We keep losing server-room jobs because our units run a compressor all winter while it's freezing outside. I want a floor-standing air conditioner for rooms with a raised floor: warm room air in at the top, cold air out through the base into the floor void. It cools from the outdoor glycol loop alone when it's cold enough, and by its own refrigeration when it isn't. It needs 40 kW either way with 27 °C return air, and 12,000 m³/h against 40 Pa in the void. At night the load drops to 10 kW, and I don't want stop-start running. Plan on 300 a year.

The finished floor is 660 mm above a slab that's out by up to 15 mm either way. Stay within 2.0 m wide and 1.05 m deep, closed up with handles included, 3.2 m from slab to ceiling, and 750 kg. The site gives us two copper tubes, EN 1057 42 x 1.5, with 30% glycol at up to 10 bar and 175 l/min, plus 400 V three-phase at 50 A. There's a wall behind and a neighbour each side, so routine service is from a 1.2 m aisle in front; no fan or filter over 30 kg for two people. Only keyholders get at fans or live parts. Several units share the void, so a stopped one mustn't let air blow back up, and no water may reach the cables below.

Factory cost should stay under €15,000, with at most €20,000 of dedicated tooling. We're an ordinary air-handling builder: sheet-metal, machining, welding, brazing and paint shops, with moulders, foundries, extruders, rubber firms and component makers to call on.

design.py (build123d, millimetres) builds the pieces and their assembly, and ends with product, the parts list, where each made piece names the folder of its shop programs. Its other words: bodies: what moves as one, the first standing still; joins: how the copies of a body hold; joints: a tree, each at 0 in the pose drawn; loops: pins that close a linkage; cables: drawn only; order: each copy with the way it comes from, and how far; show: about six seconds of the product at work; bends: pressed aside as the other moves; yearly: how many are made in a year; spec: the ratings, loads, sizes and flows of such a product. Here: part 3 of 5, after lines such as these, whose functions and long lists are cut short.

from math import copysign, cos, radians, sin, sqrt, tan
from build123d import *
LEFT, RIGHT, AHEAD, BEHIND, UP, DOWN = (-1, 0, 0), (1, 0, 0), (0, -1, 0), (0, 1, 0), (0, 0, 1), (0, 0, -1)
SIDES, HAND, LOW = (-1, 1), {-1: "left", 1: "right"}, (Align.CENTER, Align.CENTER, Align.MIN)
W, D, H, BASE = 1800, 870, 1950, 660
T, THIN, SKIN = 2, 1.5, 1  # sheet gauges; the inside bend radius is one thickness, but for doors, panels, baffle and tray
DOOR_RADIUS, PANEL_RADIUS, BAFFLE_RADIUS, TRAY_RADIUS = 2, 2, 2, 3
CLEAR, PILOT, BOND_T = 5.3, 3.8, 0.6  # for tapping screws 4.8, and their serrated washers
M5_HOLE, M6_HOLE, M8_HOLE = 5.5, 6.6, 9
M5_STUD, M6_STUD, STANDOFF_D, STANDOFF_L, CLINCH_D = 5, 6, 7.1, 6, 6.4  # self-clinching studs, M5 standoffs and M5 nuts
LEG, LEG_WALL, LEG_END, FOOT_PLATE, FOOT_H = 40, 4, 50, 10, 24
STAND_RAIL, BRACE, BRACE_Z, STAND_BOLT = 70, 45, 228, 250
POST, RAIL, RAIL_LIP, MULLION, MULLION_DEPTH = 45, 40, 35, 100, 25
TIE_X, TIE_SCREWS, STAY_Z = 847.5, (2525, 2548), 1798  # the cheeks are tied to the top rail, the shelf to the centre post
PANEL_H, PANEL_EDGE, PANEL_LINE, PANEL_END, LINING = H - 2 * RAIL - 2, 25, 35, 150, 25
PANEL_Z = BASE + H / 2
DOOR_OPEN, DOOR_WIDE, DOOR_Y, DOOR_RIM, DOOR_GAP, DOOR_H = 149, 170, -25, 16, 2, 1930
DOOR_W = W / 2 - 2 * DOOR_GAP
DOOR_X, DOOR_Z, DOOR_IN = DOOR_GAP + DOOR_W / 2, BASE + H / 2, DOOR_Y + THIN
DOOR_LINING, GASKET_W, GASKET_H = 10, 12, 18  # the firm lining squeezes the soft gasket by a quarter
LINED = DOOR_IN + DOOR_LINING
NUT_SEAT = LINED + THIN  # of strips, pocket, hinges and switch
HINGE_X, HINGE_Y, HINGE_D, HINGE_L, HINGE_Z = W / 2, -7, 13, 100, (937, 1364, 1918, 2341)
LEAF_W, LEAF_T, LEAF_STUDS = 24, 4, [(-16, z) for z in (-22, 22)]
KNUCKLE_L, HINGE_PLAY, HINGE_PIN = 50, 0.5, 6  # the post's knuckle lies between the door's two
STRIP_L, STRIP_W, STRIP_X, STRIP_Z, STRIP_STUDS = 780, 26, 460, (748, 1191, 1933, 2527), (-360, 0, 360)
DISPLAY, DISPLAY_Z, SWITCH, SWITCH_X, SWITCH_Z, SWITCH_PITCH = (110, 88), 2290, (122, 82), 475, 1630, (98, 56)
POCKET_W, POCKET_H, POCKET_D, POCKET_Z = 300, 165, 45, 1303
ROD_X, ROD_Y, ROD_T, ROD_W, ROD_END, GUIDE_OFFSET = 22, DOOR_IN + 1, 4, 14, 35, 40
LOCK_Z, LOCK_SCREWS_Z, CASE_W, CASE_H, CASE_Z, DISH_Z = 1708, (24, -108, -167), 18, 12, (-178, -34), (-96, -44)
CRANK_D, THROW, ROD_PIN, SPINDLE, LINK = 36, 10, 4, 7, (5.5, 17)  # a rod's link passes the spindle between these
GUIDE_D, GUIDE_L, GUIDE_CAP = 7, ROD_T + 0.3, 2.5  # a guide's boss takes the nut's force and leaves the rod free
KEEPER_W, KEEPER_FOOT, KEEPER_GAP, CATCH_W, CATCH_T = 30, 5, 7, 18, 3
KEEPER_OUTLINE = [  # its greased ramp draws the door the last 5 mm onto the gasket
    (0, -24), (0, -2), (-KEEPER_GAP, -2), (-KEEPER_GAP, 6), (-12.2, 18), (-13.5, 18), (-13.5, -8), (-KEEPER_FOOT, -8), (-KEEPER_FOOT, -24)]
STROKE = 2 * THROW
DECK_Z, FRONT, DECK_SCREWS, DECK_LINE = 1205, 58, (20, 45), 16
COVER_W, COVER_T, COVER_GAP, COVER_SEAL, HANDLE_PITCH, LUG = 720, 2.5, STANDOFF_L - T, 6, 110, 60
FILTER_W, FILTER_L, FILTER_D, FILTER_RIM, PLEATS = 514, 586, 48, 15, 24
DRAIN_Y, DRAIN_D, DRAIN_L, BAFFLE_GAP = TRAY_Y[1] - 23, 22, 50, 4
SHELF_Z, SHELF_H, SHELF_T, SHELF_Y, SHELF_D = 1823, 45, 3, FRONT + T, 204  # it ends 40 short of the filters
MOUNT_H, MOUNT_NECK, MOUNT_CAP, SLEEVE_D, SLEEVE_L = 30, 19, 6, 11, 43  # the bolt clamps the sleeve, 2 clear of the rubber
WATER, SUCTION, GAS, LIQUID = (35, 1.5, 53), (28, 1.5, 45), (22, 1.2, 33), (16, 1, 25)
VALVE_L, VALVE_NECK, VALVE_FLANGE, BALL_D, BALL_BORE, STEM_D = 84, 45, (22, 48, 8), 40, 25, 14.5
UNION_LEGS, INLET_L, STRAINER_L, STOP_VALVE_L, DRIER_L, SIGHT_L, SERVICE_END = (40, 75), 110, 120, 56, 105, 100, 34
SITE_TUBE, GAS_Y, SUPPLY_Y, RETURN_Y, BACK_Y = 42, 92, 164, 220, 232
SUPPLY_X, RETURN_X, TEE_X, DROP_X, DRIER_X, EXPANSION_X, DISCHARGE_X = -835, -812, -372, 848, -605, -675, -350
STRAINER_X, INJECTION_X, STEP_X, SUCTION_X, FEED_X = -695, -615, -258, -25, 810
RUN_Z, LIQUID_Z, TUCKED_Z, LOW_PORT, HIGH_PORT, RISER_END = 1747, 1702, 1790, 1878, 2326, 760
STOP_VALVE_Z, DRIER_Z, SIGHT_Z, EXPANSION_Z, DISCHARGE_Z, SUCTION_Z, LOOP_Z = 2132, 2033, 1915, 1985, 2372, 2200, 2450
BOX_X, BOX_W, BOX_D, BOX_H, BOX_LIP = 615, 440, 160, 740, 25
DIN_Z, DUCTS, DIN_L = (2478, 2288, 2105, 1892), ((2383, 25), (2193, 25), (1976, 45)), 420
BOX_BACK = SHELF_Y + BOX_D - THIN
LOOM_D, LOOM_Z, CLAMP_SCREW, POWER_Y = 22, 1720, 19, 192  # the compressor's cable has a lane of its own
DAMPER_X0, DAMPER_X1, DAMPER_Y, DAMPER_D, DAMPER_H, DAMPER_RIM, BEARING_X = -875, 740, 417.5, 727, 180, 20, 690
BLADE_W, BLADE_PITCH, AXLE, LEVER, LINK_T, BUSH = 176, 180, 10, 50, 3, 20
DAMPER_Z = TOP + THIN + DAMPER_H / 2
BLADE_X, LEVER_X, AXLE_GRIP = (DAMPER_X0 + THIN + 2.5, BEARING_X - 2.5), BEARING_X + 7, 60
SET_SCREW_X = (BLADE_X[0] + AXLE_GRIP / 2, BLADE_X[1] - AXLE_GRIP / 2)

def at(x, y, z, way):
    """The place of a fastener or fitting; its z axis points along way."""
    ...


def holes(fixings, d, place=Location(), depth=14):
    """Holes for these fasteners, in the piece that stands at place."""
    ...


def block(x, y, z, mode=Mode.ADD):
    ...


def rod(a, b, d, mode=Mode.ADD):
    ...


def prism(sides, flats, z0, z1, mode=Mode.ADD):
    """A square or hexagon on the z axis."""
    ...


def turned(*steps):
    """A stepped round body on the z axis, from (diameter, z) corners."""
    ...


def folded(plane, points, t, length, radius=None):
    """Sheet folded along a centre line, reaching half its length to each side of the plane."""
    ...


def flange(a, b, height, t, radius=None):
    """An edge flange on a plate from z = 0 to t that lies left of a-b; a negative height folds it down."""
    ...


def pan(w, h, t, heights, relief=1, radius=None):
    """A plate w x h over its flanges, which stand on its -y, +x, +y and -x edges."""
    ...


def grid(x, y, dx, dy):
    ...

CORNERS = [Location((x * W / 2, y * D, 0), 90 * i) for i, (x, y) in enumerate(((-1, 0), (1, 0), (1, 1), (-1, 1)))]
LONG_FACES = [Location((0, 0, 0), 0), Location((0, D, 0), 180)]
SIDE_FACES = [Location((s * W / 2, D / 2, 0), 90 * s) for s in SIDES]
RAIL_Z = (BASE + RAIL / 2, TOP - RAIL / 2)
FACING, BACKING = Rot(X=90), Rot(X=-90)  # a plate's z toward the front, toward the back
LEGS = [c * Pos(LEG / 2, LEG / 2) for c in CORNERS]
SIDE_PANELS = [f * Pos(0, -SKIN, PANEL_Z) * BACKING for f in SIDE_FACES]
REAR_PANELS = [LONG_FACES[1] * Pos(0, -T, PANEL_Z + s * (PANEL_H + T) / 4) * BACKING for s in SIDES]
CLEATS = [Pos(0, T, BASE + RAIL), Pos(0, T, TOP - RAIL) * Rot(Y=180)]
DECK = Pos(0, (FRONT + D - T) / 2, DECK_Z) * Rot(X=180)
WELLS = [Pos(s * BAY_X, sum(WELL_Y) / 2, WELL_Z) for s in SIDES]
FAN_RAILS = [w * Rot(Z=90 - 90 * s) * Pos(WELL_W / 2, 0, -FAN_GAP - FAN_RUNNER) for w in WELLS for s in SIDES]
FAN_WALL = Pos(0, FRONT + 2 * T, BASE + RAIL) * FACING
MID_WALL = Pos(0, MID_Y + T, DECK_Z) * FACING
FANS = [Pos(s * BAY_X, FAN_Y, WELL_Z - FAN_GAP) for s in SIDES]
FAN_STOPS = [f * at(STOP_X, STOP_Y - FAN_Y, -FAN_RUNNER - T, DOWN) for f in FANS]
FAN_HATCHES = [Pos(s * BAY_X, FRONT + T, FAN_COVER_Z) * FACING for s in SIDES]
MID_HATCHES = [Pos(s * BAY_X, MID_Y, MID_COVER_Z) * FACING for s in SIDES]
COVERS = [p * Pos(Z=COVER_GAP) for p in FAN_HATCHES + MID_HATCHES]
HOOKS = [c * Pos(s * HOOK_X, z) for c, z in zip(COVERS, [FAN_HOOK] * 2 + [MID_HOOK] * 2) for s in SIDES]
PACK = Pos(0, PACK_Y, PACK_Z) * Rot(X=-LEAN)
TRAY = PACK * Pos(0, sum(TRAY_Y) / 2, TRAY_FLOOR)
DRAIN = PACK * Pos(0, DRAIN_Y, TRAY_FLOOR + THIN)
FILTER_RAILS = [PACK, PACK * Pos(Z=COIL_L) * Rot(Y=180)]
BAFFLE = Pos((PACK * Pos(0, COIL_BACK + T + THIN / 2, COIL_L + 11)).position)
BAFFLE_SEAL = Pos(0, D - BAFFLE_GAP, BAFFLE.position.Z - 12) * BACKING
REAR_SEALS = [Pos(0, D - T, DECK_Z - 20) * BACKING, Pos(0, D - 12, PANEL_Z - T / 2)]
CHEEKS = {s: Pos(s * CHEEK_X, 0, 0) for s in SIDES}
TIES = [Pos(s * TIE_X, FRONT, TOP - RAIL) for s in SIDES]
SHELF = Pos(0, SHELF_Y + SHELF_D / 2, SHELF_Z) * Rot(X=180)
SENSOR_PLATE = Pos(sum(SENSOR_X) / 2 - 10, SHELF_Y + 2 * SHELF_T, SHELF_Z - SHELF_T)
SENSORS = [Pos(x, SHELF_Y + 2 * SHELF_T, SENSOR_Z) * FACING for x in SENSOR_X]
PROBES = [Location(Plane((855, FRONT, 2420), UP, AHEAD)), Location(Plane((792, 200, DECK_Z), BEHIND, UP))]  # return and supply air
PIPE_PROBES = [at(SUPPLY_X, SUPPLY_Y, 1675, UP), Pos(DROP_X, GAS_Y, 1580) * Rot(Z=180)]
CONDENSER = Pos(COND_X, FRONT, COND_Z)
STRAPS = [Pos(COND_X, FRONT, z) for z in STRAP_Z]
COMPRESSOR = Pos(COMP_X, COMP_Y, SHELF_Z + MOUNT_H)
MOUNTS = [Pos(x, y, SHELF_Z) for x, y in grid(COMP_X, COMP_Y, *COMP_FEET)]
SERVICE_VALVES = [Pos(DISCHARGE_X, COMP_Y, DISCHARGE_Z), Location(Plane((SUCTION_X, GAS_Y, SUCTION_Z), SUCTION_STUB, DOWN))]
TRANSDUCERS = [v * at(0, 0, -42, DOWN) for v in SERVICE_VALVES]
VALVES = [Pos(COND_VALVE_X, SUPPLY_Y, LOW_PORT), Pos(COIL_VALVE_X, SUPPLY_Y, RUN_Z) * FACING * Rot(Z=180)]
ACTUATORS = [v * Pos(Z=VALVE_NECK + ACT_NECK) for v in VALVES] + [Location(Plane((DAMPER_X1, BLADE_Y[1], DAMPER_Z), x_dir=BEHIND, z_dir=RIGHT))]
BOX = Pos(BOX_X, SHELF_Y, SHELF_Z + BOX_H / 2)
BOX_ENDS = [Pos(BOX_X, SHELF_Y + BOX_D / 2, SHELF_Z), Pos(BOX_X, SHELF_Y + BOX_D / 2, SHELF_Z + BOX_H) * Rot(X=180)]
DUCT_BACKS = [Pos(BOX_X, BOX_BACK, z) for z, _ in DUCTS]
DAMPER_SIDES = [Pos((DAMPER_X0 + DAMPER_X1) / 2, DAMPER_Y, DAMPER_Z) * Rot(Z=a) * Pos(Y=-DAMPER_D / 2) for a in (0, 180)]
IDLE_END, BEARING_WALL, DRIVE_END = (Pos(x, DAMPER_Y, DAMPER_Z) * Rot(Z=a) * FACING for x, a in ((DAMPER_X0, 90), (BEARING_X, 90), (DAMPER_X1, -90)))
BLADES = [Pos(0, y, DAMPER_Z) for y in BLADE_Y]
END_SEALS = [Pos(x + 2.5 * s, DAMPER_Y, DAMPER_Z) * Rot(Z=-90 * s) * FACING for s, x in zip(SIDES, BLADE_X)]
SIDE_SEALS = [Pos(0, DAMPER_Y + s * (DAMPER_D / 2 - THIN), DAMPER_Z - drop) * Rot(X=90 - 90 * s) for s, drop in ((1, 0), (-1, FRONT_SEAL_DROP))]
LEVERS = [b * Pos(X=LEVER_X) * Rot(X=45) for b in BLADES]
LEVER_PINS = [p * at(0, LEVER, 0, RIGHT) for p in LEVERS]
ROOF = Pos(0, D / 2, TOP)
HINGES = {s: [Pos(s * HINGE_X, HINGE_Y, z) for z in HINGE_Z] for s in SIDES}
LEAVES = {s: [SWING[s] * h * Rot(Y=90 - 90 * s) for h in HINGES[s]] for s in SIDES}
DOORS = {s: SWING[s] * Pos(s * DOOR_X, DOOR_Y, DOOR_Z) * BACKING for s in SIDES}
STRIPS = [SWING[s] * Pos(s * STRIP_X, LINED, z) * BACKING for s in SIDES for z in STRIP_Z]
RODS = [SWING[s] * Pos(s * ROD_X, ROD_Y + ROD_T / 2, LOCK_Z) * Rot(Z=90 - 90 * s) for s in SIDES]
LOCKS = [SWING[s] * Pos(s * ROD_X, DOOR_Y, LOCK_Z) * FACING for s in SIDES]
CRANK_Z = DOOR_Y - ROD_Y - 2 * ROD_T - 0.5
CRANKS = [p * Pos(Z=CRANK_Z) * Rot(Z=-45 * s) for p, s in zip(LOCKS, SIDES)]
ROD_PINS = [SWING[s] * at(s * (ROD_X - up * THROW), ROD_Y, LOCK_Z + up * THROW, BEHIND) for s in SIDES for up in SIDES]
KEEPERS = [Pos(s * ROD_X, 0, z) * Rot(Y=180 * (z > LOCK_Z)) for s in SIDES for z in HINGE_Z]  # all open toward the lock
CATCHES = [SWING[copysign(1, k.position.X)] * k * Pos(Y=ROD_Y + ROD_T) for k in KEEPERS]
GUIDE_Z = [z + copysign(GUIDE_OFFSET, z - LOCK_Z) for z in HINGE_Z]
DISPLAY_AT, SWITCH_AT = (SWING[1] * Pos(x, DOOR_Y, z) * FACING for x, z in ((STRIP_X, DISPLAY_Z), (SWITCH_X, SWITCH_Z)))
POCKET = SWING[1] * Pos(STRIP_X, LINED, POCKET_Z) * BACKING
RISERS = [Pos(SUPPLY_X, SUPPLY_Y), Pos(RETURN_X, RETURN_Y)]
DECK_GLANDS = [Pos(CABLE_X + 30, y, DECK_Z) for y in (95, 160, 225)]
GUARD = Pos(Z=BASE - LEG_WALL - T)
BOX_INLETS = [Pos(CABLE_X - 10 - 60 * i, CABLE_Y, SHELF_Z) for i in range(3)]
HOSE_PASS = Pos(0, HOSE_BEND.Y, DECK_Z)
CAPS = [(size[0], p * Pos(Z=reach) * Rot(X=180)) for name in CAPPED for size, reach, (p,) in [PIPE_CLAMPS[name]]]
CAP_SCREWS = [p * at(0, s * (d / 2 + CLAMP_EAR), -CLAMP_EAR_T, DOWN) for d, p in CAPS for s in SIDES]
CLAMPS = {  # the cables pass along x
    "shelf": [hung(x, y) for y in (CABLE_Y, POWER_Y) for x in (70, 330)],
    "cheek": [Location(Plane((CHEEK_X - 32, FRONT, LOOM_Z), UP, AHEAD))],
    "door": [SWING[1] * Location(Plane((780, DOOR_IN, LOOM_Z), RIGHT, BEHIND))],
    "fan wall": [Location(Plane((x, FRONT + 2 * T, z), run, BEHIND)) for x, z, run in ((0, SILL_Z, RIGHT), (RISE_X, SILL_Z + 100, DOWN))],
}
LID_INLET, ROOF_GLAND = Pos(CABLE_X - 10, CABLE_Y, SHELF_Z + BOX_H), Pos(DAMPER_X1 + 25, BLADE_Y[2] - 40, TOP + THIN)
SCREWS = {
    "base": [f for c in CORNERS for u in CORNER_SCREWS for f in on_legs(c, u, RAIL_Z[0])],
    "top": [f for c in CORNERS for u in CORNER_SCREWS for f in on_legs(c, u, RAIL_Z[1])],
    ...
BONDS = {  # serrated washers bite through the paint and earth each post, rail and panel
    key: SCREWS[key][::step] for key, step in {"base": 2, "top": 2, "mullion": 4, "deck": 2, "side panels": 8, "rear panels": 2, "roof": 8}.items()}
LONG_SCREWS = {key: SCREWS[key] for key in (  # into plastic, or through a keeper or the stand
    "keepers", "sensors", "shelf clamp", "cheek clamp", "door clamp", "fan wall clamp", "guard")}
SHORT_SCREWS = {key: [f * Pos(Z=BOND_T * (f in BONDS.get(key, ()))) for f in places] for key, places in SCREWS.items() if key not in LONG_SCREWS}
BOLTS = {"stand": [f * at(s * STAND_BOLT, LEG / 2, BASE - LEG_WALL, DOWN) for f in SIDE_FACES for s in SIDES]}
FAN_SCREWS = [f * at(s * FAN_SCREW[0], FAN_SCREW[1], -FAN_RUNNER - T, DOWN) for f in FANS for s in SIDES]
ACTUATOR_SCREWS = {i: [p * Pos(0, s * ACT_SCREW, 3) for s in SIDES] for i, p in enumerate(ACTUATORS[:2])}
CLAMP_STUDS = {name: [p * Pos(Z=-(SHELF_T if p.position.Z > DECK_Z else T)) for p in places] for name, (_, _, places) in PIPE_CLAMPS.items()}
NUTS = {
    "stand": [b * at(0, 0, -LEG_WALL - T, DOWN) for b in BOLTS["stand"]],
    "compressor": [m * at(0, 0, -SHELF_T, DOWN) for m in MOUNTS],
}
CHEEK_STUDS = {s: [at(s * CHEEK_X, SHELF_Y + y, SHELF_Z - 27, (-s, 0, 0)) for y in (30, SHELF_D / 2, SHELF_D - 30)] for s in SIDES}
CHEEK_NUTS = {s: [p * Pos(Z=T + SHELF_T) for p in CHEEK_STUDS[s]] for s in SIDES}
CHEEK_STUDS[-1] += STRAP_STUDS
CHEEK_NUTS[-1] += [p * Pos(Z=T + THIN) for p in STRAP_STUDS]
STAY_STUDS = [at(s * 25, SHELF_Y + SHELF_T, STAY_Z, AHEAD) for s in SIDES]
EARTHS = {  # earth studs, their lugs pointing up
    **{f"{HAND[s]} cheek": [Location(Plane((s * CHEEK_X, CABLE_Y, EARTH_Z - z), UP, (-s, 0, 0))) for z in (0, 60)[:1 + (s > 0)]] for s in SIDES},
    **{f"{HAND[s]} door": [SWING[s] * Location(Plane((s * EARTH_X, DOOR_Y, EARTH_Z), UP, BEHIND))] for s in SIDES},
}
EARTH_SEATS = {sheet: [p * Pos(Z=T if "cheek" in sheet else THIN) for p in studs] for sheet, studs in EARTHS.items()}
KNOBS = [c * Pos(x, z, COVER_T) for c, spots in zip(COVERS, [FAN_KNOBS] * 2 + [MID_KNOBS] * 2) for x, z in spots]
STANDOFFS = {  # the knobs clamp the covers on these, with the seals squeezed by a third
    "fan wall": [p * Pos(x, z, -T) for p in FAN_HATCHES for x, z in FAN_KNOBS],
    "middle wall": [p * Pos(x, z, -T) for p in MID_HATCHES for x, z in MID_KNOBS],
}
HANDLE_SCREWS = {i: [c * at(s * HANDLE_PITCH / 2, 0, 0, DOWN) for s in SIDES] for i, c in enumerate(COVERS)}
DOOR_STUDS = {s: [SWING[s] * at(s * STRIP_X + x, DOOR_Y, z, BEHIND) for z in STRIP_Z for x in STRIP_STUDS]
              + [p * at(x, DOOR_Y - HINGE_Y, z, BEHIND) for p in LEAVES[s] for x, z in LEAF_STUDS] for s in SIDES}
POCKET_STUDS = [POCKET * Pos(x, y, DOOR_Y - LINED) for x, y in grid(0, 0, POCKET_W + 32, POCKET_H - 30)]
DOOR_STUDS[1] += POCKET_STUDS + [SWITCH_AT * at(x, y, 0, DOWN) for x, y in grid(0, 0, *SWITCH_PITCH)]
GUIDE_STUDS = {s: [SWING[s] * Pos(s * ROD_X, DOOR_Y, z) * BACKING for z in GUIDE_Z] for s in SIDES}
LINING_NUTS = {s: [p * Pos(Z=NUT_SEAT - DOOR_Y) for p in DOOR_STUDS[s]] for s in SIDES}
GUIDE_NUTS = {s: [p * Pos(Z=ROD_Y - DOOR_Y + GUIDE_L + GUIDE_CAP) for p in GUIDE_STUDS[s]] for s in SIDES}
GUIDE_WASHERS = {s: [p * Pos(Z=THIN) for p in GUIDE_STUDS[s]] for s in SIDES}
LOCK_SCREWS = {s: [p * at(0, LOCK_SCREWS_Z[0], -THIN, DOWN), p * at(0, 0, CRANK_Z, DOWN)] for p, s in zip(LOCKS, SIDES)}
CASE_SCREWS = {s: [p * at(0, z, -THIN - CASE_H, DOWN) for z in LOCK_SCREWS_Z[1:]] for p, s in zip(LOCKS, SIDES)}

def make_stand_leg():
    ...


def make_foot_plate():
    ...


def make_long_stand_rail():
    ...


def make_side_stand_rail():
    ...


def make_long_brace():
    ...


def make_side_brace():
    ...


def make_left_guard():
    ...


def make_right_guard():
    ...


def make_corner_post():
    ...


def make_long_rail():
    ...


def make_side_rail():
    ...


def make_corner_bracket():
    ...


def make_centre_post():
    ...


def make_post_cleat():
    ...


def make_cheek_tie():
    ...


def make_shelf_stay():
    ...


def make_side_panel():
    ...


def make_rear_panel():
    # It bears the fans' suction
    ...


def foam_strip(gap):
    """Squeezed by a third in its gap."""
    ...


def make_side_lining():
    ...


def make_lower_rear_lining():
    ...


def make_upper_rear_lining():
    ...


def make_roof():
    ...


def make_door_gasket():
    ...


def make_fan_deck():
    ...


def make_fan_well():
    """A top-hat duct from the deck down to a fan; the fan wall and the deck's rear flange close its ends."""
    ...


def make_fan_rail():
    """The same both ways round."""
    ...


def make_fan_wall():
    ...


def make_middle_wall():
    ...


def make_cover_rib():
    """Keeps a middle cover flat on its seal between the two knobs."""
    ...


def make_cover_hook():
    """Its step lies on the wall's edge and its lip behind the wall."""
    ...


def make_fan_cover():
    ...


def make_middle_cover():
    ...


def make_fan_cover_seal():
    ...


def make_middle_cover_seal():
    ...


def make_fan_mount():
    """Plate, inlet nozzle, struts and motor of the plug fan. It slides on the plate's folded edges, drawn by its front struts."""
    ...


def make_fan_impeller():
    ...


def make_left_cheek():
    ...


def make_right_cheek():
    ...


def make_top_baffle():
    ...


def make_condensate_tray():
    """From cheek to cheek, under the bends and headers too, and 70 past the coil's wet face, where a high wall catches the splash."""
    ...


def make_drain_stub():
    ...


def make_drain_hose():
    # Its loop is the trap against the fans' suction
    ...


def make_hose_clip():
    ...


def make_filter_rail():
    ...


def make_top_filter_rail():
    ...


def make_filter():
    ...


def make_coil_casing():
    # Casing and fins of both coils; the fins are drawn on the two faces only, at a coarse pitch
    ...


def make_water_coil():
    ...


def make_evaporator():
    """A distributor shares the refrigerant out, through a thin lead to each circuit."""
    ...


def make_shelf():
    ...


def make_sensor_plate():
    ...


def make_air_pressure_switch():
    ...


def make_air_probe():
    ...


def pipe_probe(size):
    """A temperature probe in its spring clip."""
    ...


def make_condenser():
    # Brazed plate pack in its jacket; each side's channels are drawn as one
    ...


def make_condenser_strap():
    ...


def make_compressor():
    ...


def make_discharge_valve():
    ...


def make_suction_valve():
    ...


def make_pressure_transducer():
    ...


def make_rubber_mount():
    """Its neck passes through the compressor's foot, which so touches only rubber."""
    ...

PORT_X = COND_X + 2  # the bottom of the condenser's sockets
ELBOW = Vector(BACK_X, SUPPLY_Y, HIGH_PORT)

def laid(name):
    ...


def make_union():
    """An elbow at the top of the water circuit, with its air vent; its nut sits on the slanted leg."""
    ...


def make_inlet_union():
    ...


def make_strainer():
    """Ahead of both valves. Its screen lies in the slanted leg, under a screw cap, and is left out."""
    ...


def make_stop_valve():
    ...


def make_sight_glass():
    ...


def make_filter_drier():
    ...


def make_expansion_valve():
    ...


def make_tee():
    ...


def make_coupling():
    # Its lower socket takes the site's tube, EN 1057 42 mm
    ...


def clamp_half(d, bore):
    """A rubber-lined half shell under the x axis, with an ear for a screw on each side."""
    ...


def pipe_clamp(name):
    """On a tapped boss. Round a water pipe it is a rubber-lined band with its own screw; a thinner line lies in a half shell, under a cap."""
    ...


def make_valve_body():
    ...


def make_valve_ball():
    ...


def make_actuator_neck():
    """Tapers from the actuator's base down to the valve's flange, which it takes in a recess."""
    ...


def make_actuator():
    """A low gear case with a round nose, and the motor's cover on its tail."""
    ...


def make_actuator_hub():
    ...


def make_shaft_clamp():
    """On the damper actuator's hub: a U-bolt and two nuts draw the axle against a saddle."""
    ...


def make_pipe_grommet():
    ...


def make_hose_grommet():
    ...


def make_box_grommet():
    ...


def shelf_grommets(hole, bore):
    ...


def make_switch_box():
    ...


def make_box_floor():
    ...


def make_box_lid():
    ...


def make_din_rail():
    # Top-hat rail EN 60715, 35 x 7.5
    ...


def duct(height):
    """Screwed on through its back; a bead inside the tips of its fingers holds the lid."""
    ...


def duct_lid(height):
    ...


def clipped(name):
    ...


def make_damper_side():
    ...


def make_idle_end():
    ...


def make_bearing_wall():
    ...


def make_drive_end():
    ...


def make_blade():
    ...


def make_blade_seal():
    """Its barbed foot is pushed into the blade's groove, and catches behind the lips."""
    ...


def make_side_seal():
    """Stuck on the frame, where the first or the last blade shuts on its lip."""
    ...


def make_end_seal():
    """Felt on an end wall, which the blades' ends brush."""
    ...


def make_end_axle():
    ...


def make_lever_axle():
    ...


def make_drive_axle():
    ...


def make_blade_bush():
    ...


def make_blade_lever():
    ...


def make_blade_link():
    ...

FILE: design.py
# ---------------------------------------------------------------- doors
def door(side):
    with BuildPart() as leaf:
        rims = [DOOR_RIM, LINED - DOOR_Y][::side]  # the hinges' leaves pass over the lower one
        add(pan(DOOR_W, DOOR_H, THIN, [DOOR_RIM, rims[1], DOOR_RIM, rims[0]], 0.5, DOOR_RADIUS))
        holes(DOOR_STUDS[side] + GUIDE_STUDS[side], M5_STUD, DOORS[side])
        holes(EARTHS[f"{HAND[side]} door"], M6_STUD, DOORS[side])
        holes([LOCKS[side > 0] * Pos(Y=z) for z in LOCK_SCREWS_Z], 4.5, DOORS[side])
        holes([LOCKS[side > 0]], 12.4, DOORS[side])
        with Locations(DOORS[side].inverse() * LOCKS[side > 0] * Pos(Y=sum(DISH_Z) / 2)):
            Box(12.4, DISH_Z[1] - DISH_Z[0] + 0.4, 10, mode=Mode.SUBTRACT)
        if side > 0:
            holes([SWITCH_AT], 12, DOORS[side])
            holes(SCREWS["door clamp"], CLEAR, DOORS[side])
            with Locations(DOORS[side].inverse() * DISPLAY_AT):
                Box(DISPLAY[0] + 0.4, DISPLAY[1] + 0.4, 10, mode=Mode.SUBTRACT)
    return leaf.part


def make_left_door():
    return door(-1)


def make_right_door():
    return door(1)


def door_lining(side):
    free, hinged = MULLION / 2 - GASKET_W - DOOR_X, DOOR_W / 2 - 5
    cut_outs = [(p * FACING, (2 * LEAF_W, HINGE_L)) for p in LEAVES[side]] + [(LOCKS[side > 0] * Pos(Y=-115), (CRANK_D + 4, 290))]
    if side > 0:
        cut_outs += [(DISPLAY_AT, DISPLAY), (SWITCH_AT, SWITCH), (CLAMPS["door"][0] * Pos(Y=-6), (50, 42))]
    with BuildPart() as lining:
        block((side * free, side * hinged), (5 - DOOR_H / 2, DOOR_H / 2 - 5), (THIN, THIN + DOOR_LINING))
        holes(DOOR_STUDS[side], 10, DOORS[side], 40)
        holes([p * Pos(X=6) for p in EARTHS[f"{HAND[side]} door"]], 32, DOORS[side], 40)
        for place, (w, h) in cut_outs:
            with Locations(DOORS[side].inverse() * place):
                Box(w + 2, h + 2, 40, mode=Mode.SUBTRACT)
    return lining.part


def make_left_door_lining():
    return door_lining(-1)


def make_right_door_lining():
    return door_lining(1)


def make_door_strip():
    with BuildPart() as strip:
        with BuildSketch():
            RectangleRounded(STRIP_L, STRIP_W, 2)
            with Locations(*[(x, 0) for x in STRIP_STUDS]):
                Circle(M5_HOLE / 2, mode=Mode.SUBTRACT)
        extrude(amount=THIN)
    return strip.part


def make_document_pocket():
    x, y, z = (POCKET_W - THIN) / 2, POCKET_H / 2, POCKET_D - THIN / 2
    half = [(x + 28, THIN / 2), (x, THIN / 2), (x, z)]
    with BuildPart() as pocket:
        add(folded(Plane.XZ, half + [(-u, v) for u, v in reversed(half)], THIN, POCKET_H))
        with Locations((0, 0, POCKET_D - THIN)):
            add(flange((x - 4, y), (4 - x, y), 1 - POCKET_D, THIN))
        holes([Pos(0, 5 + 20 * i, z) for i in range(4)], 8, Pos(Y=20))
        holes(POCKET_STUDS, M5_HOLE, POCKET, 40)
    return pocket.part


def make_hinge_door_half():
    """Its foot is bolted to the door's inner face; its leaf passes over the rim to two knuckles."""
    foot, seat, under = (y - HINGE_Y for y in (DOOR_IN, NUT_SEAT, LINED + 0.5))
    with BuildPart() as half:
        block((-LEAF_W, 0), (under, under + LEAF_T), (-HINGE_L / 2, HINGE_L / 2))
        block((-LEAF_W, -8), (foot, under), (-HINGE_L / 2, HINGE_L / 2))
        fillet(half.edges().filter_by(Axis.Y).group_by(Axis.X)[0], 5)
        Cylinder(HINGE_D / 2, HINGE_L)
        Cylinder(HINGE_D / 2 + 0.5, KNUCKLE_L + HINGE_PLAY, mode=Mode.SUBTRACT)
        Cylinder(HINGE_PIN / 2, HINGE_L, mode=Mode.SUBTRACT)
        for x, z in LEAF_STUDS:
            rod((x, foot, z), (x, 0, z), M5_HOLE, Mode.SUBTRACT)
            rod((x, seat, z), (x, 0, z), 13, Mode.SUBTRACT)
    return half.part


def make_hinge_post_half():
    with BuildPart() as half:
        Cylinder(HINGE_D / 2, KNUCKLE_L)
        block((0, 3), (0, 20 - HINGE_Y), (-KNUCKLE_L / 2, KNUCKLE_L / 2))  # welded to the post's side
        Cylinder(HINGE_PIN / 2 + 0.05, KNUCKLE_L, mode=Mode.SUBTRACT)
    return half.part


def make_hinge_pin():
    d, end = HINGE_PIN, HINGE_L / 2
    return turned((0, -end), (d - 1.5, -end), (d, 2 - end), (d, end), (10, end), (10, end + 1.5), (7, end + 3), (0, end + 3))


def lock_rod(up, link):
    """Drawn locked. The link is its offset end, from the near edge of its straight run round the crank pin to the far edge."""
    guides = [z - LOCK_Z for z in GUIDE_Z if (z - LOCK_Z) * up > 0]
    end = up * (max(map(abs, guides)) + ROD_END)
    with BuildPart() as bar:
        with BuildSketch(Plane.XZ) as outline:
            Polygon(*link, (up * -ROD_W / 2, end), (up * ROD_W / 2, end), align=None)
            fillet(outline.vertices(), 2)
            with Locations((-up * THROW, up * THROW)):
                Circle(ROD_PIN / 2 + 0.05, mode=Mode.SUBTRACT)
            with Locations(*[(0, z + up * STROKE / 2) for z in guides]):  # longer than the stroke, so that the lock's own stops take the hand's force
                SlotOverall(STROKE + GUIDE_D + 2, GUIDE_D + 0.6, rotation=90, mode=Mode.SUBTRACT)
        extrude(amount=ROD_T / 2, both=True)
    return bar.part


def make_upper_lock_rod():
    (near, far), x, z = LINK, ROD_W / 2, 90
    return lock_rod(1, [(x, z + 8), (-near, z), (-near, 4), (-far, 4), (-far, z + 10), (-x, z + 18)])


def make_lower_lock_rod():
    """Its link passes beside the lock's case."""
    near, x, side, z = LINK[0], ROD_W / 2, CASE_W / 2 + 1, -240
    return lock_rod(-1, [(-x, z - 8), (side, z), (side, -28), (near, -20), (near, -4), (side + 9, -4), (side + 9, z - 10), (x, z - 18)])


def make_rod_guide():
    """A saddle over the rod, with a boss in the rod's slot."""
    with BuildPart() as guide:
        with BuildSketch(Plane.XY.offset(0.5)):
            RectangleRounded(ROD_W + 10, 28, 3)
        extrude(amount=GUIDE_L + GUIDE_CAP - 0.5)
        block((-ROD_W / 2 - 0.6, ROD_W / 2 + 0.6), (-14, 14), (0, GUIDE_L), Mode.SUBTRACT)
        rod((0, 0, 0), (0, 0, GUIDE_L), GUIDE_D)
        holes([Pos()], 5.1)
    return guide.part


def make_keeper():
    with BuildPart() as keeper:
        with BuildSketch(Plane.YZ):
            Polygon(*KEEPER_OUTLINE, align=None)
        extrude(amount=KEEPER_W / 2, both=True)
        holes(SCREWS["keepers"], CLEAR, KEEPERS[0])
    return keeper.part


def make_catch():
    """A cranked tongue on a rod, which slides behind the keeper on the post."""
    foot, step = CATCH_T / 2, -KEEPER_GAP - ROD_Y - ROD_T
    return folded(Plane.YZ, [(foot, 46), (foot, 15 + step), (foot + step, 15), (foot + step, 1.5)], CATCH_T, CATCH_W)


def make_lock_crank():
    """A disc with a closed slot for each rod's pin."""
    near, far = THROW - 0.5, THROW * sqrt(2)
    with BuildPart() as crank:
        with BuildSketch():
            Circle(CRANK_D / 2)
            Rectangle(SPINDLE + 0.2, SPINDLE + 0.2, mode=Mode.SUBTRACT)
            with PolarLocations((near + far) / 2, 2):
                SlotCenterToCenter(far - near, ROD_PIN + 0.3, mode=Mode.SUBTRACT)
        extrude(amount=ROD_T)
    return crank.part


def make_lock_plate():
    with BuildPart() as plate:
        with BuildSketch():
            with Locations((0, -72)):
                RectangleRounded(32, 216, 14)
        extrude(amount=10)
        rod((0, 0, 0), (0, 0, -THIN), 12.2)
        block((-6, 6), DISH_Z, (-10, 0))  # the lever's catch, which reaches into the case
        rod((0, -160, 0), (0, -160, 20), 20)  # the key cylinder that works the catch; its inside is left out
        block((-1, 1), (-165, -155), (11, 20), Mode.SUBTRACT)
        holes([Pos()], 10.1, depth=30)
        holes([Pos(0, z) for z in LOCK_SCREWS_Z], 4, depth=17)
    return plate.part


def make_lock_case():
    """Covers the lock's works inside the door, and clamps its plate."""
    low, high = CASE_Z
    with BuildPart() as case:
        with BuildSketch(Plane.XY.offset(-THIN)):
            with Locations((0, (low + high) / 2)):
                RectangleRounded(CASE_W, high - low, 5)
        extrude(amount=-CASE_H)
        fillet(case.edges().group_by(Axis.Z)[0], 2)
        with BuildSketch(Plane.XY.offset(-THIN - CASE_H)):  # the hump over the catch
            with Locations((0, sum(DISH_Z) / 2)):
                SlotOverall(34, 10, rotation=90)
        extrude(amount=-4)
        block((-6.3, 6.3), (DISH_Z[0] - 0.3, DISH_Z[1] + 0.3), (0, -10.5), Mode.SUBTRACT)
        holes([Pos(0, z) for z in LOCK_SCREWS_Z[1:]], 4.5, depth=40)
    return case.part


def make_lock_handle():
    with BuildPart() as handle:
        with BuildSketch(Plane.XY.offset(10.2)):
            with Locations((0, -65)):
                SlotCenterToCenter(130, 24, rotation=90)
        extrude(amount=12)
        fillet(handle.edges().group_by(Axis.Z)[-1], 4)
        rod((0, 0, CRANK_Z + ROD_T), (0, 0, 11), 10)
        with Locations((0, 0, CRANK_Z + 0.2)):
            Box(SPINDLE, SPINDLE, ROD_T, rotation=(0, 0, 45), align=LOW)
        holes([Pos(Z=CRANK_Z)], 4, depth=18)
    return handle.part


def make_display():
    w, h = DISPLAY
    with BuildPart() as display:
        block((-w / 2, w / 2), (-h / 2, h / 2), (-58, 0))
        block((-w / 2 - 20, w / 2 + 20), (-h / 2 - 12, h / 2 + 12), (0, 6))
        fillet(display.edges().filter_by(Axis.Z), 3)
        block((-w / 2 - 0.8, w / 2 + 0.8), (-10, 10), (-THIN, -THIN - 5))  # its clips
    return display.part


def make_unit_switch():
    """A flange with four nuts, a rounded body hollowed out round them, and a narrower terminal cover."""
    (w, h), seat, shoulder, back = SWITCH, DOOR_Y - NUT_SEAT, -50, -66
    with BuildPart() as switch:
        with BuildSketch(Plane.XY.offset(-THIN)):
            RectangleRounded(w, h, 20)
        extrude(amount=seat + THIN)
        with BuildSketch(Plane.XY.offset(seat)):
            RectangleRounded(w - 20, h - 2, 28)
        extrude(amount=shoulder - seat)
        fillet(switch.edges().group_by(Axis.Z)[0], 5)
        with BuildSketch(Plane.XY.offset(shoulder)):
            RectangleRounded(w - 34, h - 20, 20)
        extrude(amount=back - shoulder)
        fillet(switch.edges().group_by(Axis.Z)[0], 4)
        for x, y in grid(0, 0, *SWITCH_PITCH):
            rod((x, y, seat), (x, y, back), 16, Mode.SUBTRACT)
            rod((x, y, 0), (x, y, seat), M5_HOLE, Mode.SUBTRACT)
        holes([Pos()], 8.1, depth=50)
    return switch.part


def make_unit_switch_shaft():
    with BuildPart() as shaft:
        rod((0, 0, -24), (0, 0, 1), 8)
        prism(4, 5.5, 1, 14)
        rod((0, 0, 6), (0, 0, 14), 3, Mode.SUBTRACT)
    return shaft.part


def make_unit_switch_knob():
    with BuildPart() as knob:
        rod((0, 0, 1), (0, 0, 8), 40)
        block((-7, 7), (-22, 22), (5, 24))
        prism(4, 5.6, 1, 14, Mode.SUBTRACT)
        rod((0, 0, 14), (0, 0, 24), 3.4, Mode.SUBTRACT)
    return knob.part


# ---------------------------------------------------------------- standard parts
def make_foot_stud():
    with BuildPart() as stud:
        add(turned((0, -FOOT_H + 3), (12, -FOOT_H + 3), (12, -14), (8, -14), (8, -6), (10, -6), (10, 80), (0, 80)))
        prism(6, 13, -6, 0)
    return stud.part


def make_foot_base():
    return turned((0, -FOOT_H), (36, -FOOT_H), (36, -19), (20, -11), (8, -11), (8, -14), (12, -14), (12, -FOOT_H + 3), (0, -FOOT_H + 3))


def make_cover_handle():
    x = HANDLE_PITCH / 2
    with BuildPart() as handle:
        block((-x - 11, x + 11), (-12, 12), (0, 34))
        block((11 - x, x - 11), (-12, 12), (0, 24), Mode.SUBTRACT)
        fillet(handle.edges().filter_by(Axis.Y).filter_by_position(Axis.Z, 1, 40), 7)
        holes([Pos(s * x, 0) for s in SIDES], 5, depth=22)
    return handle.part


def make_knob():
    with BuildPart() as knob:  # the washer that keeps it captive is left out
        add(turned((0, -10), (5, -10), (5, 0), (14, 0), (14, 5), (24, 6), (24, 12), (18, 15), (0, 15)))
        with Locations((0, 0, 10)), PolarLocations(13.5, 7):
            Cylinder(3, 12, mode=Mode.SUBTRACT)
    return knob.part


def make_rail_screw():
    with BuildPart() as screw:  # the sprung sleeve that keeps it captive in the rail is left out
        add(turned((0, -12), (6, -12), (6, 0), (13, 0), (13, 14), (0, 14)))
        prism(6, 5, 9, 14, Mode.SUBTRACT)
    return screw.part


def make_clinch_nut():
    return turned((5, -0.9), (CLINCH_D, -0.9), (CLINCH_D, 0), (8.7, 0), (8.7, 2), (5, 2))


def pan_screw(d, length, head, high, point):
    with BuildPart() as screw:
        add(turned((0, -length), (point, -length), (d, (d - point) - length), (d, 0), (head, 0), (head, high / 2), (0.64 * head, high), (0, high)))
        with Locations((0, 0, high)), PolarLocations(0, 2, angular_range=180):
            Box(d, d / 5, high, mode=Mode.SUBTRACT)
    return screw.part


def hex_bolt(length):
    with BuildPart() as bolt:
        prism(6, 13, 0, 5.3)
        rod((0, 0, 0), (0, 0, -length), 8)
    return bolt.part


def hex_nut(d, flats, high):
    with BuildPart() as nut:
        prism(6, flats, 0, high)
        holes([Pos()], d, depth=4 * high)
    return nut.part


def ring(bore, d, z0, z1):
    return turned((bore, z0), (d, z0), (d, z1), (bore, z1))


def pin(d, z0, z1):
    return ring(0, d, z0, z1)


def make_cable_gland():
    with BuildPart() as gland:
        add(turned((21, -9), (32, -9), (32, 0), (34, 0), (34, 28), (24, 35), (21, 35)))
        for z in (0, 10):
            prism(6, 36, z, z + 8)
        holes([Pos()], 21, depth=80)
    return gland.part


def make_roof_gland():
    with BuildPart() as gland:
        add(turned((0, -8), (12, -8), (12, 5.5), (16.7, 5.5), (16.7, 16), (12, 22), (0, 22)))
        prism(6, 15, 0, 3.5)
        holes([Pos()], 5, depth=50)
    return gland.part


def make_cable_clamp():
    with BuildPart() as saddle:
        block((-6, 6), (-CLAMP_SCREW - 7, LOOM_D / 2 + 2), (0, LOOM_D + 4))
        block((-6, 6), (-LOOM_D / 2, LOOM_D / 2), (0, LOOM_D / 2), Mode.SUBTRACT)
        rod((-6, 0, LOOM_D / 2), (6, 0, LOOM_D / 2), LOOM_D, Mode.SUBTRACT)
        holes([Pos(0, -CLAMP_SCREW)], PILOT, depth=34)
    return saddle.part


def make_earth_lug():
    with BuildPart() as lug:
        add(ring(6.4, 12, 0, 1))
        block((5, 13), (-2.4, 2.4), (0, 1))
        rod((12, 0, 3.3), (20, 0, 3.3), 6.6)
        rod((12, 0, 3.3), (20, 0, 3.3), 4.5, Mode.SUBTRACT)
    return lug.part


def every(table, part):
    return [place * part for places in table.values() for place in places]


def each(places, part):
    return [place * part for place in places]


if __name__ == "__main__":
    assembly = Compound(children=[
        *each([p * Pos(Z=LEG_END + FOOT_PLATE) for p in LEGS], make_stand_leg()),  # Stand leg
        *each([p * Pos(Z=LEG_END) for p in LEGS], make_foot_plate()),  # Foot plate
        *each([f * Pos(Z=BASE) * Rot(Y=180) for f in LONG_FACES], make_long_stand_rail()),  # Long stand rail
        *each([f * Pos(Z=BASE) * Rot(Y=180) for f in SIDE_FACES], make_side_stand_rail()),  # Side stand rail
        *each([f * Pos(Z=BRACE_Z) for f in LONG_FACES], make_long_brace()),  # Long brace
        *each([f * Pos(Z=BRACE_Z) for f in SIDE_FACES], make_side_brace()),  # Side brace
        GUARD * make_left_guard(),  # Left guard
        GUARD * make_right_guard(),  # Right guard
        *each([p * Pos(Z=FOOT_H) for p in LEGS], make_foot_stud()),  # Foot stud
        *each([p * Pos(Z=FOOT_H) for p in LEGS], make_foot_base()),  # Foot base
        *each([p * Pos(Z=LEG_END - 5) for p in LEGS], hex_nut(10, 16, 5)),  # Foot nut
        *each([c * Pos(Z=PANEL_Z) for c in CORNERS], make_corner_post()),  # Corner post
        *each([f * Pos(Z=z) for z in RAIL_Z for f in LONG_FACES], make_long_rail()),  # Long rail
        *each([f * Pos(Z=z) for z in RAIL_Z for f in SIDE_FACES], make_side_rail()),  # Side rail
        *each([c * Pos(Z=z) for z in RAIL_Z for c in CORNERS], make_corner_bracket()),  # Corner bracket
        Pos(Z=PANEL_Z) * make_centre_post(),  # Centre post
        *each(CLEATS, make_post_cleat()),  # Post cleat
        *each(TIES, make_cheek_tie()),  # Cheek tie
        Pos(Z=STAY_Z) * make_shelf_stay(),  # Shelf stay
        *each(STAY_STUDS, pin(6, 0, 16)),  # Stay stud
        *each(STAY_STUDS, Pos(Z=SHELF_T + T) * hex_nut(6, 10, 7)),  # Stay nut
        *each(SIDE_PANELS, make_side_panel()),  # Side panel
        *each([f * Pos(0, LINING / 2, PANEL_Z) for f in SIDE_FACES], make_side_lining()),  # Side lining
        *each(REAR_PANELS, make_rear_panel()),  # Rear panel

        Pos(0, D - LINING / 2, PANEL_Z) * make_lower_rear_lining(),  # Lower rear lining
        Pos(0, D - LINING / 2, PANEL_Z) * make_upper_rear_lining(),  # Upper rear lining
        *each(REAR_SEALS, foam_strip(T)),  # Rear seal
        BAFFLE_SEAL * foam_strip(BAFFLE_GAP),  # Baffle seal
        ROOF * make_roof(),  # Roof

        *each([Pos(s * (W / 2 - POST + MULLION / 2) / 2, 0, PANEL_Z) * FACING for s in SIDES], make_door_gasket()),  # Door gasket
        DECK * make_fan_deck(),  # Fan deck
        *each(WELLS, make_fan_well()),  # Fan well
        *each(FAN_RAILS, make_fan_rail()),  # Fan rail
        *each(FAN_SCREWS, make_rail_screw()),  # Rail screw
        *each(FAN_STOPS, make_clinch_nut()),  # Stop nut
        *each(FAN_STOPS, Pos(Z=2) * make_knob()),  # Stop knob
        FAN_WALL * make_fan_wall(),  # Fan wall
        MID_WALL * make_middle_wall(),  # Middle wall
        *each(COVERS[:2], make_fan_cover()),  # Fan cover
        *each(COVERS[2:], make_middle_cover()),  # Middle cover
        *each(COVERS[2:], make_cover_rib()),  # Cover rib
        *each(HOOKS, make_cover_hook()),  # Cover hook
        *each(FAN_HATCHES, make_fan_cover_seal()),  # Fan cover seal
        *each(MID_HATCHES, make_middle_cover_seal()),  # Middle cover seal
        *each([c * Pos(Z=COVER_T) for c in COVERS], make_cover_handle()),  # Cover handle
        *each(KNOBS, make_knob()),  # Cover knob
        *each(FANS, make_fan_mount()),  # Fan
        *each(FANS, make_fan_impeller()),  # Fan impeller
        CHEEKS[-1] * make_left_cheek(),  # Left cheek
        CHEEKS[1] * make_right_cheek(),  # Right cheek
        BAFFLE * make_top_baffle(),  # Top baffle
        TRAY * make_condensate_tray(),  # Condensate tray
        DRAIN * make_drain_stub(),  # Drain stub
        make_drain_hose(),  # Drain hose
        DRAIN * Pos(Z=-35) * make_hose_clip(),  # Hose clip
        HOSE_PASS * make_hose_grommet(),  # Hose grommet
        FILTER_RAILS[0] * make_filter_rail(),  # Filter rail
        FILTER_RAILS[1] * make_top_filter_rail(),  # Top filter rail
        *each([PACK * Pos(i * (FILTER_W + 0.5), 0, j * FILTER_L) for j in (0, 1) for i in (-1, 0, 1)], make_filter()),  # Filter
        PACK * make_coil_casing(),  # Coil fins
        PACK * make_water_coil(),  # Water coil
        PACK * make_evaporator(),  # Evaporator
        SHELF * make_shelf(),  # Shelf
        SENSOR_PLATE * make_sensor_plate(),  # Sensor plate
        *each(SENSORS, make_air_pressure_switch()),  # Air pressure switch
        *each(PROBES, make_air_probe()),  # Air probe
        PIPE_PROBES[0] * pipe_probe(WATER),  # Water probe
        PIPE_PROBES[1] * pipe_probe(SUCTION),  # Suction probe
        CONDENSER * make_condenser(),  # Condenser
        *each(STRAPS, make_condenser_strap()),  # Condenser strap
        COMPRESSOR * make_compressor(),  # Compressor
        SERVICE_VALVES[0] * make_discharge_valve(),  # Discharge valve
        SERVICE_VALVES[1] * make_suction_valve(),  # Suction valve
        *each(TRANSDUCERS, make_pressure_transducer()),  # Pressure transducer
        *each(MOUNTS, make_rubber_mount()),  # Rubber mount
        *each(MOUNTS, ring(8.2, SLEEVE_D, 0, SLEEVE_L)),  # Mount sleeve
        *each(MOUNTS, ring(8.4, 24, SLEEVE_L, SLEEVE_L + 2)),  # Mount washer
        laid("supply_riser"),  # Supply riser
        laid("valve_link"),  # Valve link
        laid("coil_supply"),  # Coil supply
        laid("coil_return"),  # Coil return
        laid("return_riser"),  # Return riser
        laid("condenser_supply"),  # Condenser supply
        laid("strainer_link"),  # Strainer link
        laid("condenser_link"),  # Condenser link
        laid("condenser_outlet"),  # Condenser outlet
        laid("condenser_return"),  # Condenser return
        laid("hot_gas_line"),  # Hot gas line
        laid("liquid_loop"),  # Liquid loop
        laid("liquid_link"),  # Liquid link
        laid("injection_line"),  # Injection line
        laid("suction_line"),  # Suction line
        *each([Pos(TEE_X, SUPPLY_Y, RUN_Z) * Rot(Y=-90), Pos(RETURN_X, RETURN_Y, RUN_Z)], make_tee()),  # Tee
        Pos(ELBOW) * make_union(),  # Union
        at(PORT_X + INLET_L / 2, SUPPLY_Y, LOW_PORT, RIGHT) * make_inlet_union(),  # Inlet union
        Pos(STRAINER_X, SUPPLY_Y, RUN_Z) * make_strainer(),  # Strainer
        *each([p * Pos(Z=RISER_END) for p in RISERS], make_coupling()),  # Coupling
        *pipe_clamp("Water clamp"),  # Water clamp
        *pipe_clamp("Suction clamp"),  # Suction clamp
        *pipe_clamp("Short clamp"),  # Short clamp
        *pipe_clamp("Long clamp"),  # Long clamp
        CAPS[0][1] * clamp_half(SUCTION[0], M5_HOLE),  # Suction clamp cap
        *each([p for _, p in CAPS[1:]], clamp_half(LIQUID[0], M5_HOLE)),  # Liquid clamp cap
        *each(CAP_SCREWS, pan_screw(5, 10, 9.5, 3.7, 4)),  # Clamp screw
        *pipe_clamp("Supply clamp"),  # Supply clamp
        *pipe_clamp("Return clamp"),  # Return clamp
        *every(CLAMP_STUDS, pin(6, 0, 12)),  # Clamp stud
        Pos(DRIER_X, GAS_Y, STOP_VALVE_Z) * make_stop_valve(),  # Stop valve
        Pos(DRIER_X, GAS_Y, DRIER_Z) * make_filter_drier(),  # Drier
        Pos(DRIER_X, GAS_Y, SIGHT_Z) * make_sight_glass(),  # Sight glass
        Pos(EXPANSION_X, BACK_Y, EXPANSION_Z) * make_expansion_valve(),  # Expansion valve
        *each(VALVES, make_valve_body()),  # Water valve
        *each(VALVES, make_valve_ball()),  # Valve ball
        *each(VALVES, Pos(Z=VALVE_NECK) * make_actuator_neck()),  # Actuator neck
        *each(ACTUATORS[:2], make_actuator()),  # Actuator
        *each(ACTUATORS[:2], make_actuator_hub()),  # Actuator hub
        *every(ACTUATOR_SCREWS, pan_screw(5, 30, 9.5, 3.7, 4)),  # Actuator screw
        ACTUATORS[2] * make_actuator(),  # Damper actuator
        ACTUATORS[2] * make_shaft_clamp(),  # Shaft clamp
        *each([p * Pos(Z=DECK_Z) for p in RISERS], make_pipe_grommet()),  # Pipe grommet
        *each([p * Pos(Z=THIN) for p in BOX_INLETS] + [LID_INLET], make_box_grommet()),  # Box grommet
        *shelf_grommets(35, SUCTION[0]),  # Shelf grommet
        *shelf_grommets(22, LIQUID[0]),  # Liquid grommet
        *each(DECK_GLANDS, make_cable_gland()),  # Cable gland
        *each([p * Pos(Z=-T - 7) for p in DECK_GLANDS], hex_nut(32, 41, 7)),  # Gland nut
        ROOF_GLAND * make_roof_gland(),  # Roof gland
        ROOF_GLAND * Pos(Z=-THIN - 6) * hex_nut(12, 18, 6),  # Roof gland nut
        *every(CLAMPS, make_cable_clamp()),  # Cable clamp
        BOX * make_switch_box(),  # Switch box
        BOX_ENDS[0] * make_box_floor(),  # Box floor
        BOX_ENDS[1] * make_box_lid(),  # Box lid
        *each([Pos(BOX_X, BOX_BACK, z) for z in DIN_Z], make_din_rail()),  # Device rail
        *each(DUCT_BACKS[:2], duct(DUCTS[0][1])),  # Narrow duct
        *each(DUCT_BACKS[:2], duct_lid(DUCTS[0][1])),  # Narrow duct lid
        DUCT_BACKS[2] * duct(DUCTS[2][1]),  # Wide duct
        DUCT_BACKS[2] * duct_lid(DUCTS[2][1]),  # Wide duct lid
        *clipped("Controller"),  # Controller
        *clipped("Power supply"),  # Power supply
        *clipped("Safety relay"),  # Safety relay
        *clipped("Transformer"),  # Transformer
        *clipped("Network module"),  # Network module
        *clipped("End bracket"),  # End bracket
        *clipped("Motor breaker"),  # Motor breaker
        *clipped("Small breaker"),  # Small breaker
        *clipped("Contactor"),  # Contactor
        *clipped("Phase monitor"),  # Phase monitor
        *clipped("Terminal block"),  # Terminal block
        *clipped("Fuse holder"),  # Fuse holder
        *clipped("Supply isolator"),  # Supply isolator
        *each(DAMPER_SIDES, make_damper_side()),  # Damper side
        IDLE_END * make_idle_end(),  # Idle end
        BEARING_WALL * make_bearing_wall(),  # Bearing wall
        DRIVE_END * make_drive_end(),  # Drive end
        *each(BLADES, make_blade()),  # Blade
        *each(BLADES[1:], make_blade_seal()),  # Blade seal
        *each(SIDE_SEALS, make_side_seal()),  # Side seal
        *each(END_SEALS, make_end_seal()),  # End seal
        *each(BLADES, make_end_axle()),  # End axle
        *each(BLADES[:1] + BLADES[2:], make_lever_axle()),  # Lever axle
        BLADES[1] * make_drive_axle(),  # Drive axle
        *each([b * Pos(X=x + 2 * s) * Rot(Y=90 * s) for s, x in zip(SIDES, BLADE_X) for b in BLADES], make_blade_bush()),  # Blade bush
        *each(LEVERS, make_blade_lever()),  # Blade lever
        Pos(LEVER_X + LINK_T + 0.5, DAMPER_Y + LEVER / sqrt(2), DAMPER_Z + LEVER / sqrt(2)) * make_blade_link(),  # Blade link
        *each(LEVER_PINS, pin(6, 0, 16)),  # Lever stud
        *each([p * Pos(Z=7) for p in LEVER_PINS], hex_nut(6, 10, 7)),  # Link nut
        *each([b * at(x, -AXLE / 2 - 6, 0, AHEAD) for x in SET_SCREW_X for b in BLADES], pin(5, -6, 0)),  # Set screw
        DOORS[-1] * make_left_door(),  # Left door
        DOORS[1] * make_right_door(),  # Right door
        DOORS[-1] * make_left_door_lining(),  # Left door lining
        DOORS[1] * make_right_door_lining(),  # Right door lining
        *each(STRIPS, make_door_strip()),  # Door strip
        POCKET * make_document_pocket(),  # Document pocket
        *each([h * Pos(Z=HINGE_PLAY / 2) * Rot(Y=90 - 90 * s) for s in SIDES for h in HINGES[s]], make_hinge_post_half()),  # Hinge post half
        *every(LEAVES, make_hinge_door_half()),  # Hinge door half
        *every(HINGES, make_hinge_pin()),  # Hinge pin
        *each(RODS, make_lower_lock_rod()),  # Lower lock rod
        *each(RODS, make_upper_lock_rod()),  # Upper lock rod
        *each(KEEPERS, make_keeper()),  # Keeper
        *each(CATCHES, make_catch()),  # Catch

        *each(CRANKS, make_lock_crank()),  # Lock crank
        *each(ROD_PINS, pin(ROD_PIN, 0, 2 * ROD_T)),  # Crank pin
        *each(LOCKS, make_lock_plate()),  # Lock plate

        *each(LOCKS, make_lock_case()),  # Lock case
        *each(LOCKS, make_lock_handle()),  # Lock handle
        DISPLAY_AT * make_display(),  # Display
        SWITCH_AT * make_unit_switch(),  # Unit switch
        SWITCH_AT * make_unit_switch_shaft(),  # Unit switch shaft
        SWITCH_AT * make_unit_switch_knob(),  # Unit switch knob
        SWITCH_AT * Pos(Z=24) * pan_screw(3, 16, 5.6, 2.4, 2.3),  # Knob screw
        *every(SHORT_SCREWS, pan_screw(4.8, 9.5, 9.1, 4, 1)),  # Screw
        *every(LONG_SCREWS, pan_screw(4.8, 16, 9.1, 4, 1)),  # Long screw
        *every(BONDS, ring(5.1, 10, 0, BOND_T)),  # Bonding washer
        *each(BOLTS["stand"], hex_bolt(20)),  # Bolt
        *each([m * Pos(Z=SLEEVE_L + 2) for m in MOUNTS], hex_bolt(60)),  # Mount bolt
        *every(NUTS, hex_nut(8, 13, 9.2)),  # Nut
        *every(STANDOFFS, ring(5, STANDOFF_D, 0, STANDOFF_L)),  # Standoff
        *every(HANDLE_SCREWS, pan_screw(5, 10, 9.5, 3.7, 4)),  # Handle screw
        *every(LOCK_SCREWS, pan_screw(4, 8, 8, 3.1, 3)),  # Lock screw
        *every(CASE_SCREWS, pan_screw(4, 20, 8, 3.1, 3)),  # Case screw
        *every(DOOR_STUDS, pin(5, 0, 20)),  # Door stud
        *every(GUIDE_STUDS, pin(5, 0, 16)),  # Guide stud
        *every(CHEEK_STUDS, pin(6, 0, 16)),  # Cheek stud
        *every(CHEEK_NUTS, hex_nut(6, 10, 7)),  # Cheek nut
        *every(EARTHS, pin(6, 0, 16)),  # Earth stud
        *every(EARTH_SEATS, ring(6.4, 11, 0, 0.7)),  # Earth washer
        *every(EARTH_SEATS, Pos(Z=0.7) * make_earth_lug()),  # Earth lug
        *every(EARTH_SEATS, Pos(Z=1.7) * hex_nut(6, 10, 5.2)),  # Earth nut
        *every(LINING_NUTS, hex_nut(5, 8, 6.2)),  # Lining nut
        *every(GUIDE_NUTS, hex_nut(5, 8, 6.2)),  # Guide nut
        *every(GUIDE_WASHERS, ring(5.3, 10, 0, 1)),  # Guide washer
        *every(GUIDE_WASHERS, Pos(Z=1) * make_rod_guide()),  # Rod guide
    ])


# ---------------------------------------------------------------- product
def copies(piece, *numbers):
    return [f"{piece}-{i}" for i in numbers]


def span(piece, first, last):
    return copies(piece, *range(first, last + 1))


def named(piece, table, key):
    """The copies of a fastener that stand under one key of its table."""
    before = sum(len(table[k]) for k in list(table)[:list(table).index(key)])
    return span(piece, before + 1, before + len(table[key]))


def way(place, local=UP):
    return [round(v, 5) for v in (place * Pos(local)).position - place.position]


def point(place, *local):
    return [round(v, 3) for v in (place * Pos(*local or (0, 0, 0))).position]


def put(names, come_from, travel=60):
    return {"put": [n if n[0] == "@" or n[-1].isdigit() else n + "-1" for n in names.split(", ")] if isinstance(names, str) else names,
            "from": list(come_from), "travel": travel}


def steer(names, *path):
    return {"put": put(names, UP)["put"], "path": [list(p) for p in path]}


def fix(piece, table, *keys, travel=24):
    """Steps that drive these fasteners, each along its own axis."""
    ways = {}
    for key in keys:
        for name, place in zip(named(piece, table, key), table[key]):
            ways.setdefault(tuple(way(place)), []).append(name)
    return [put(names, axis, travel) for axis, names in ways.items()]
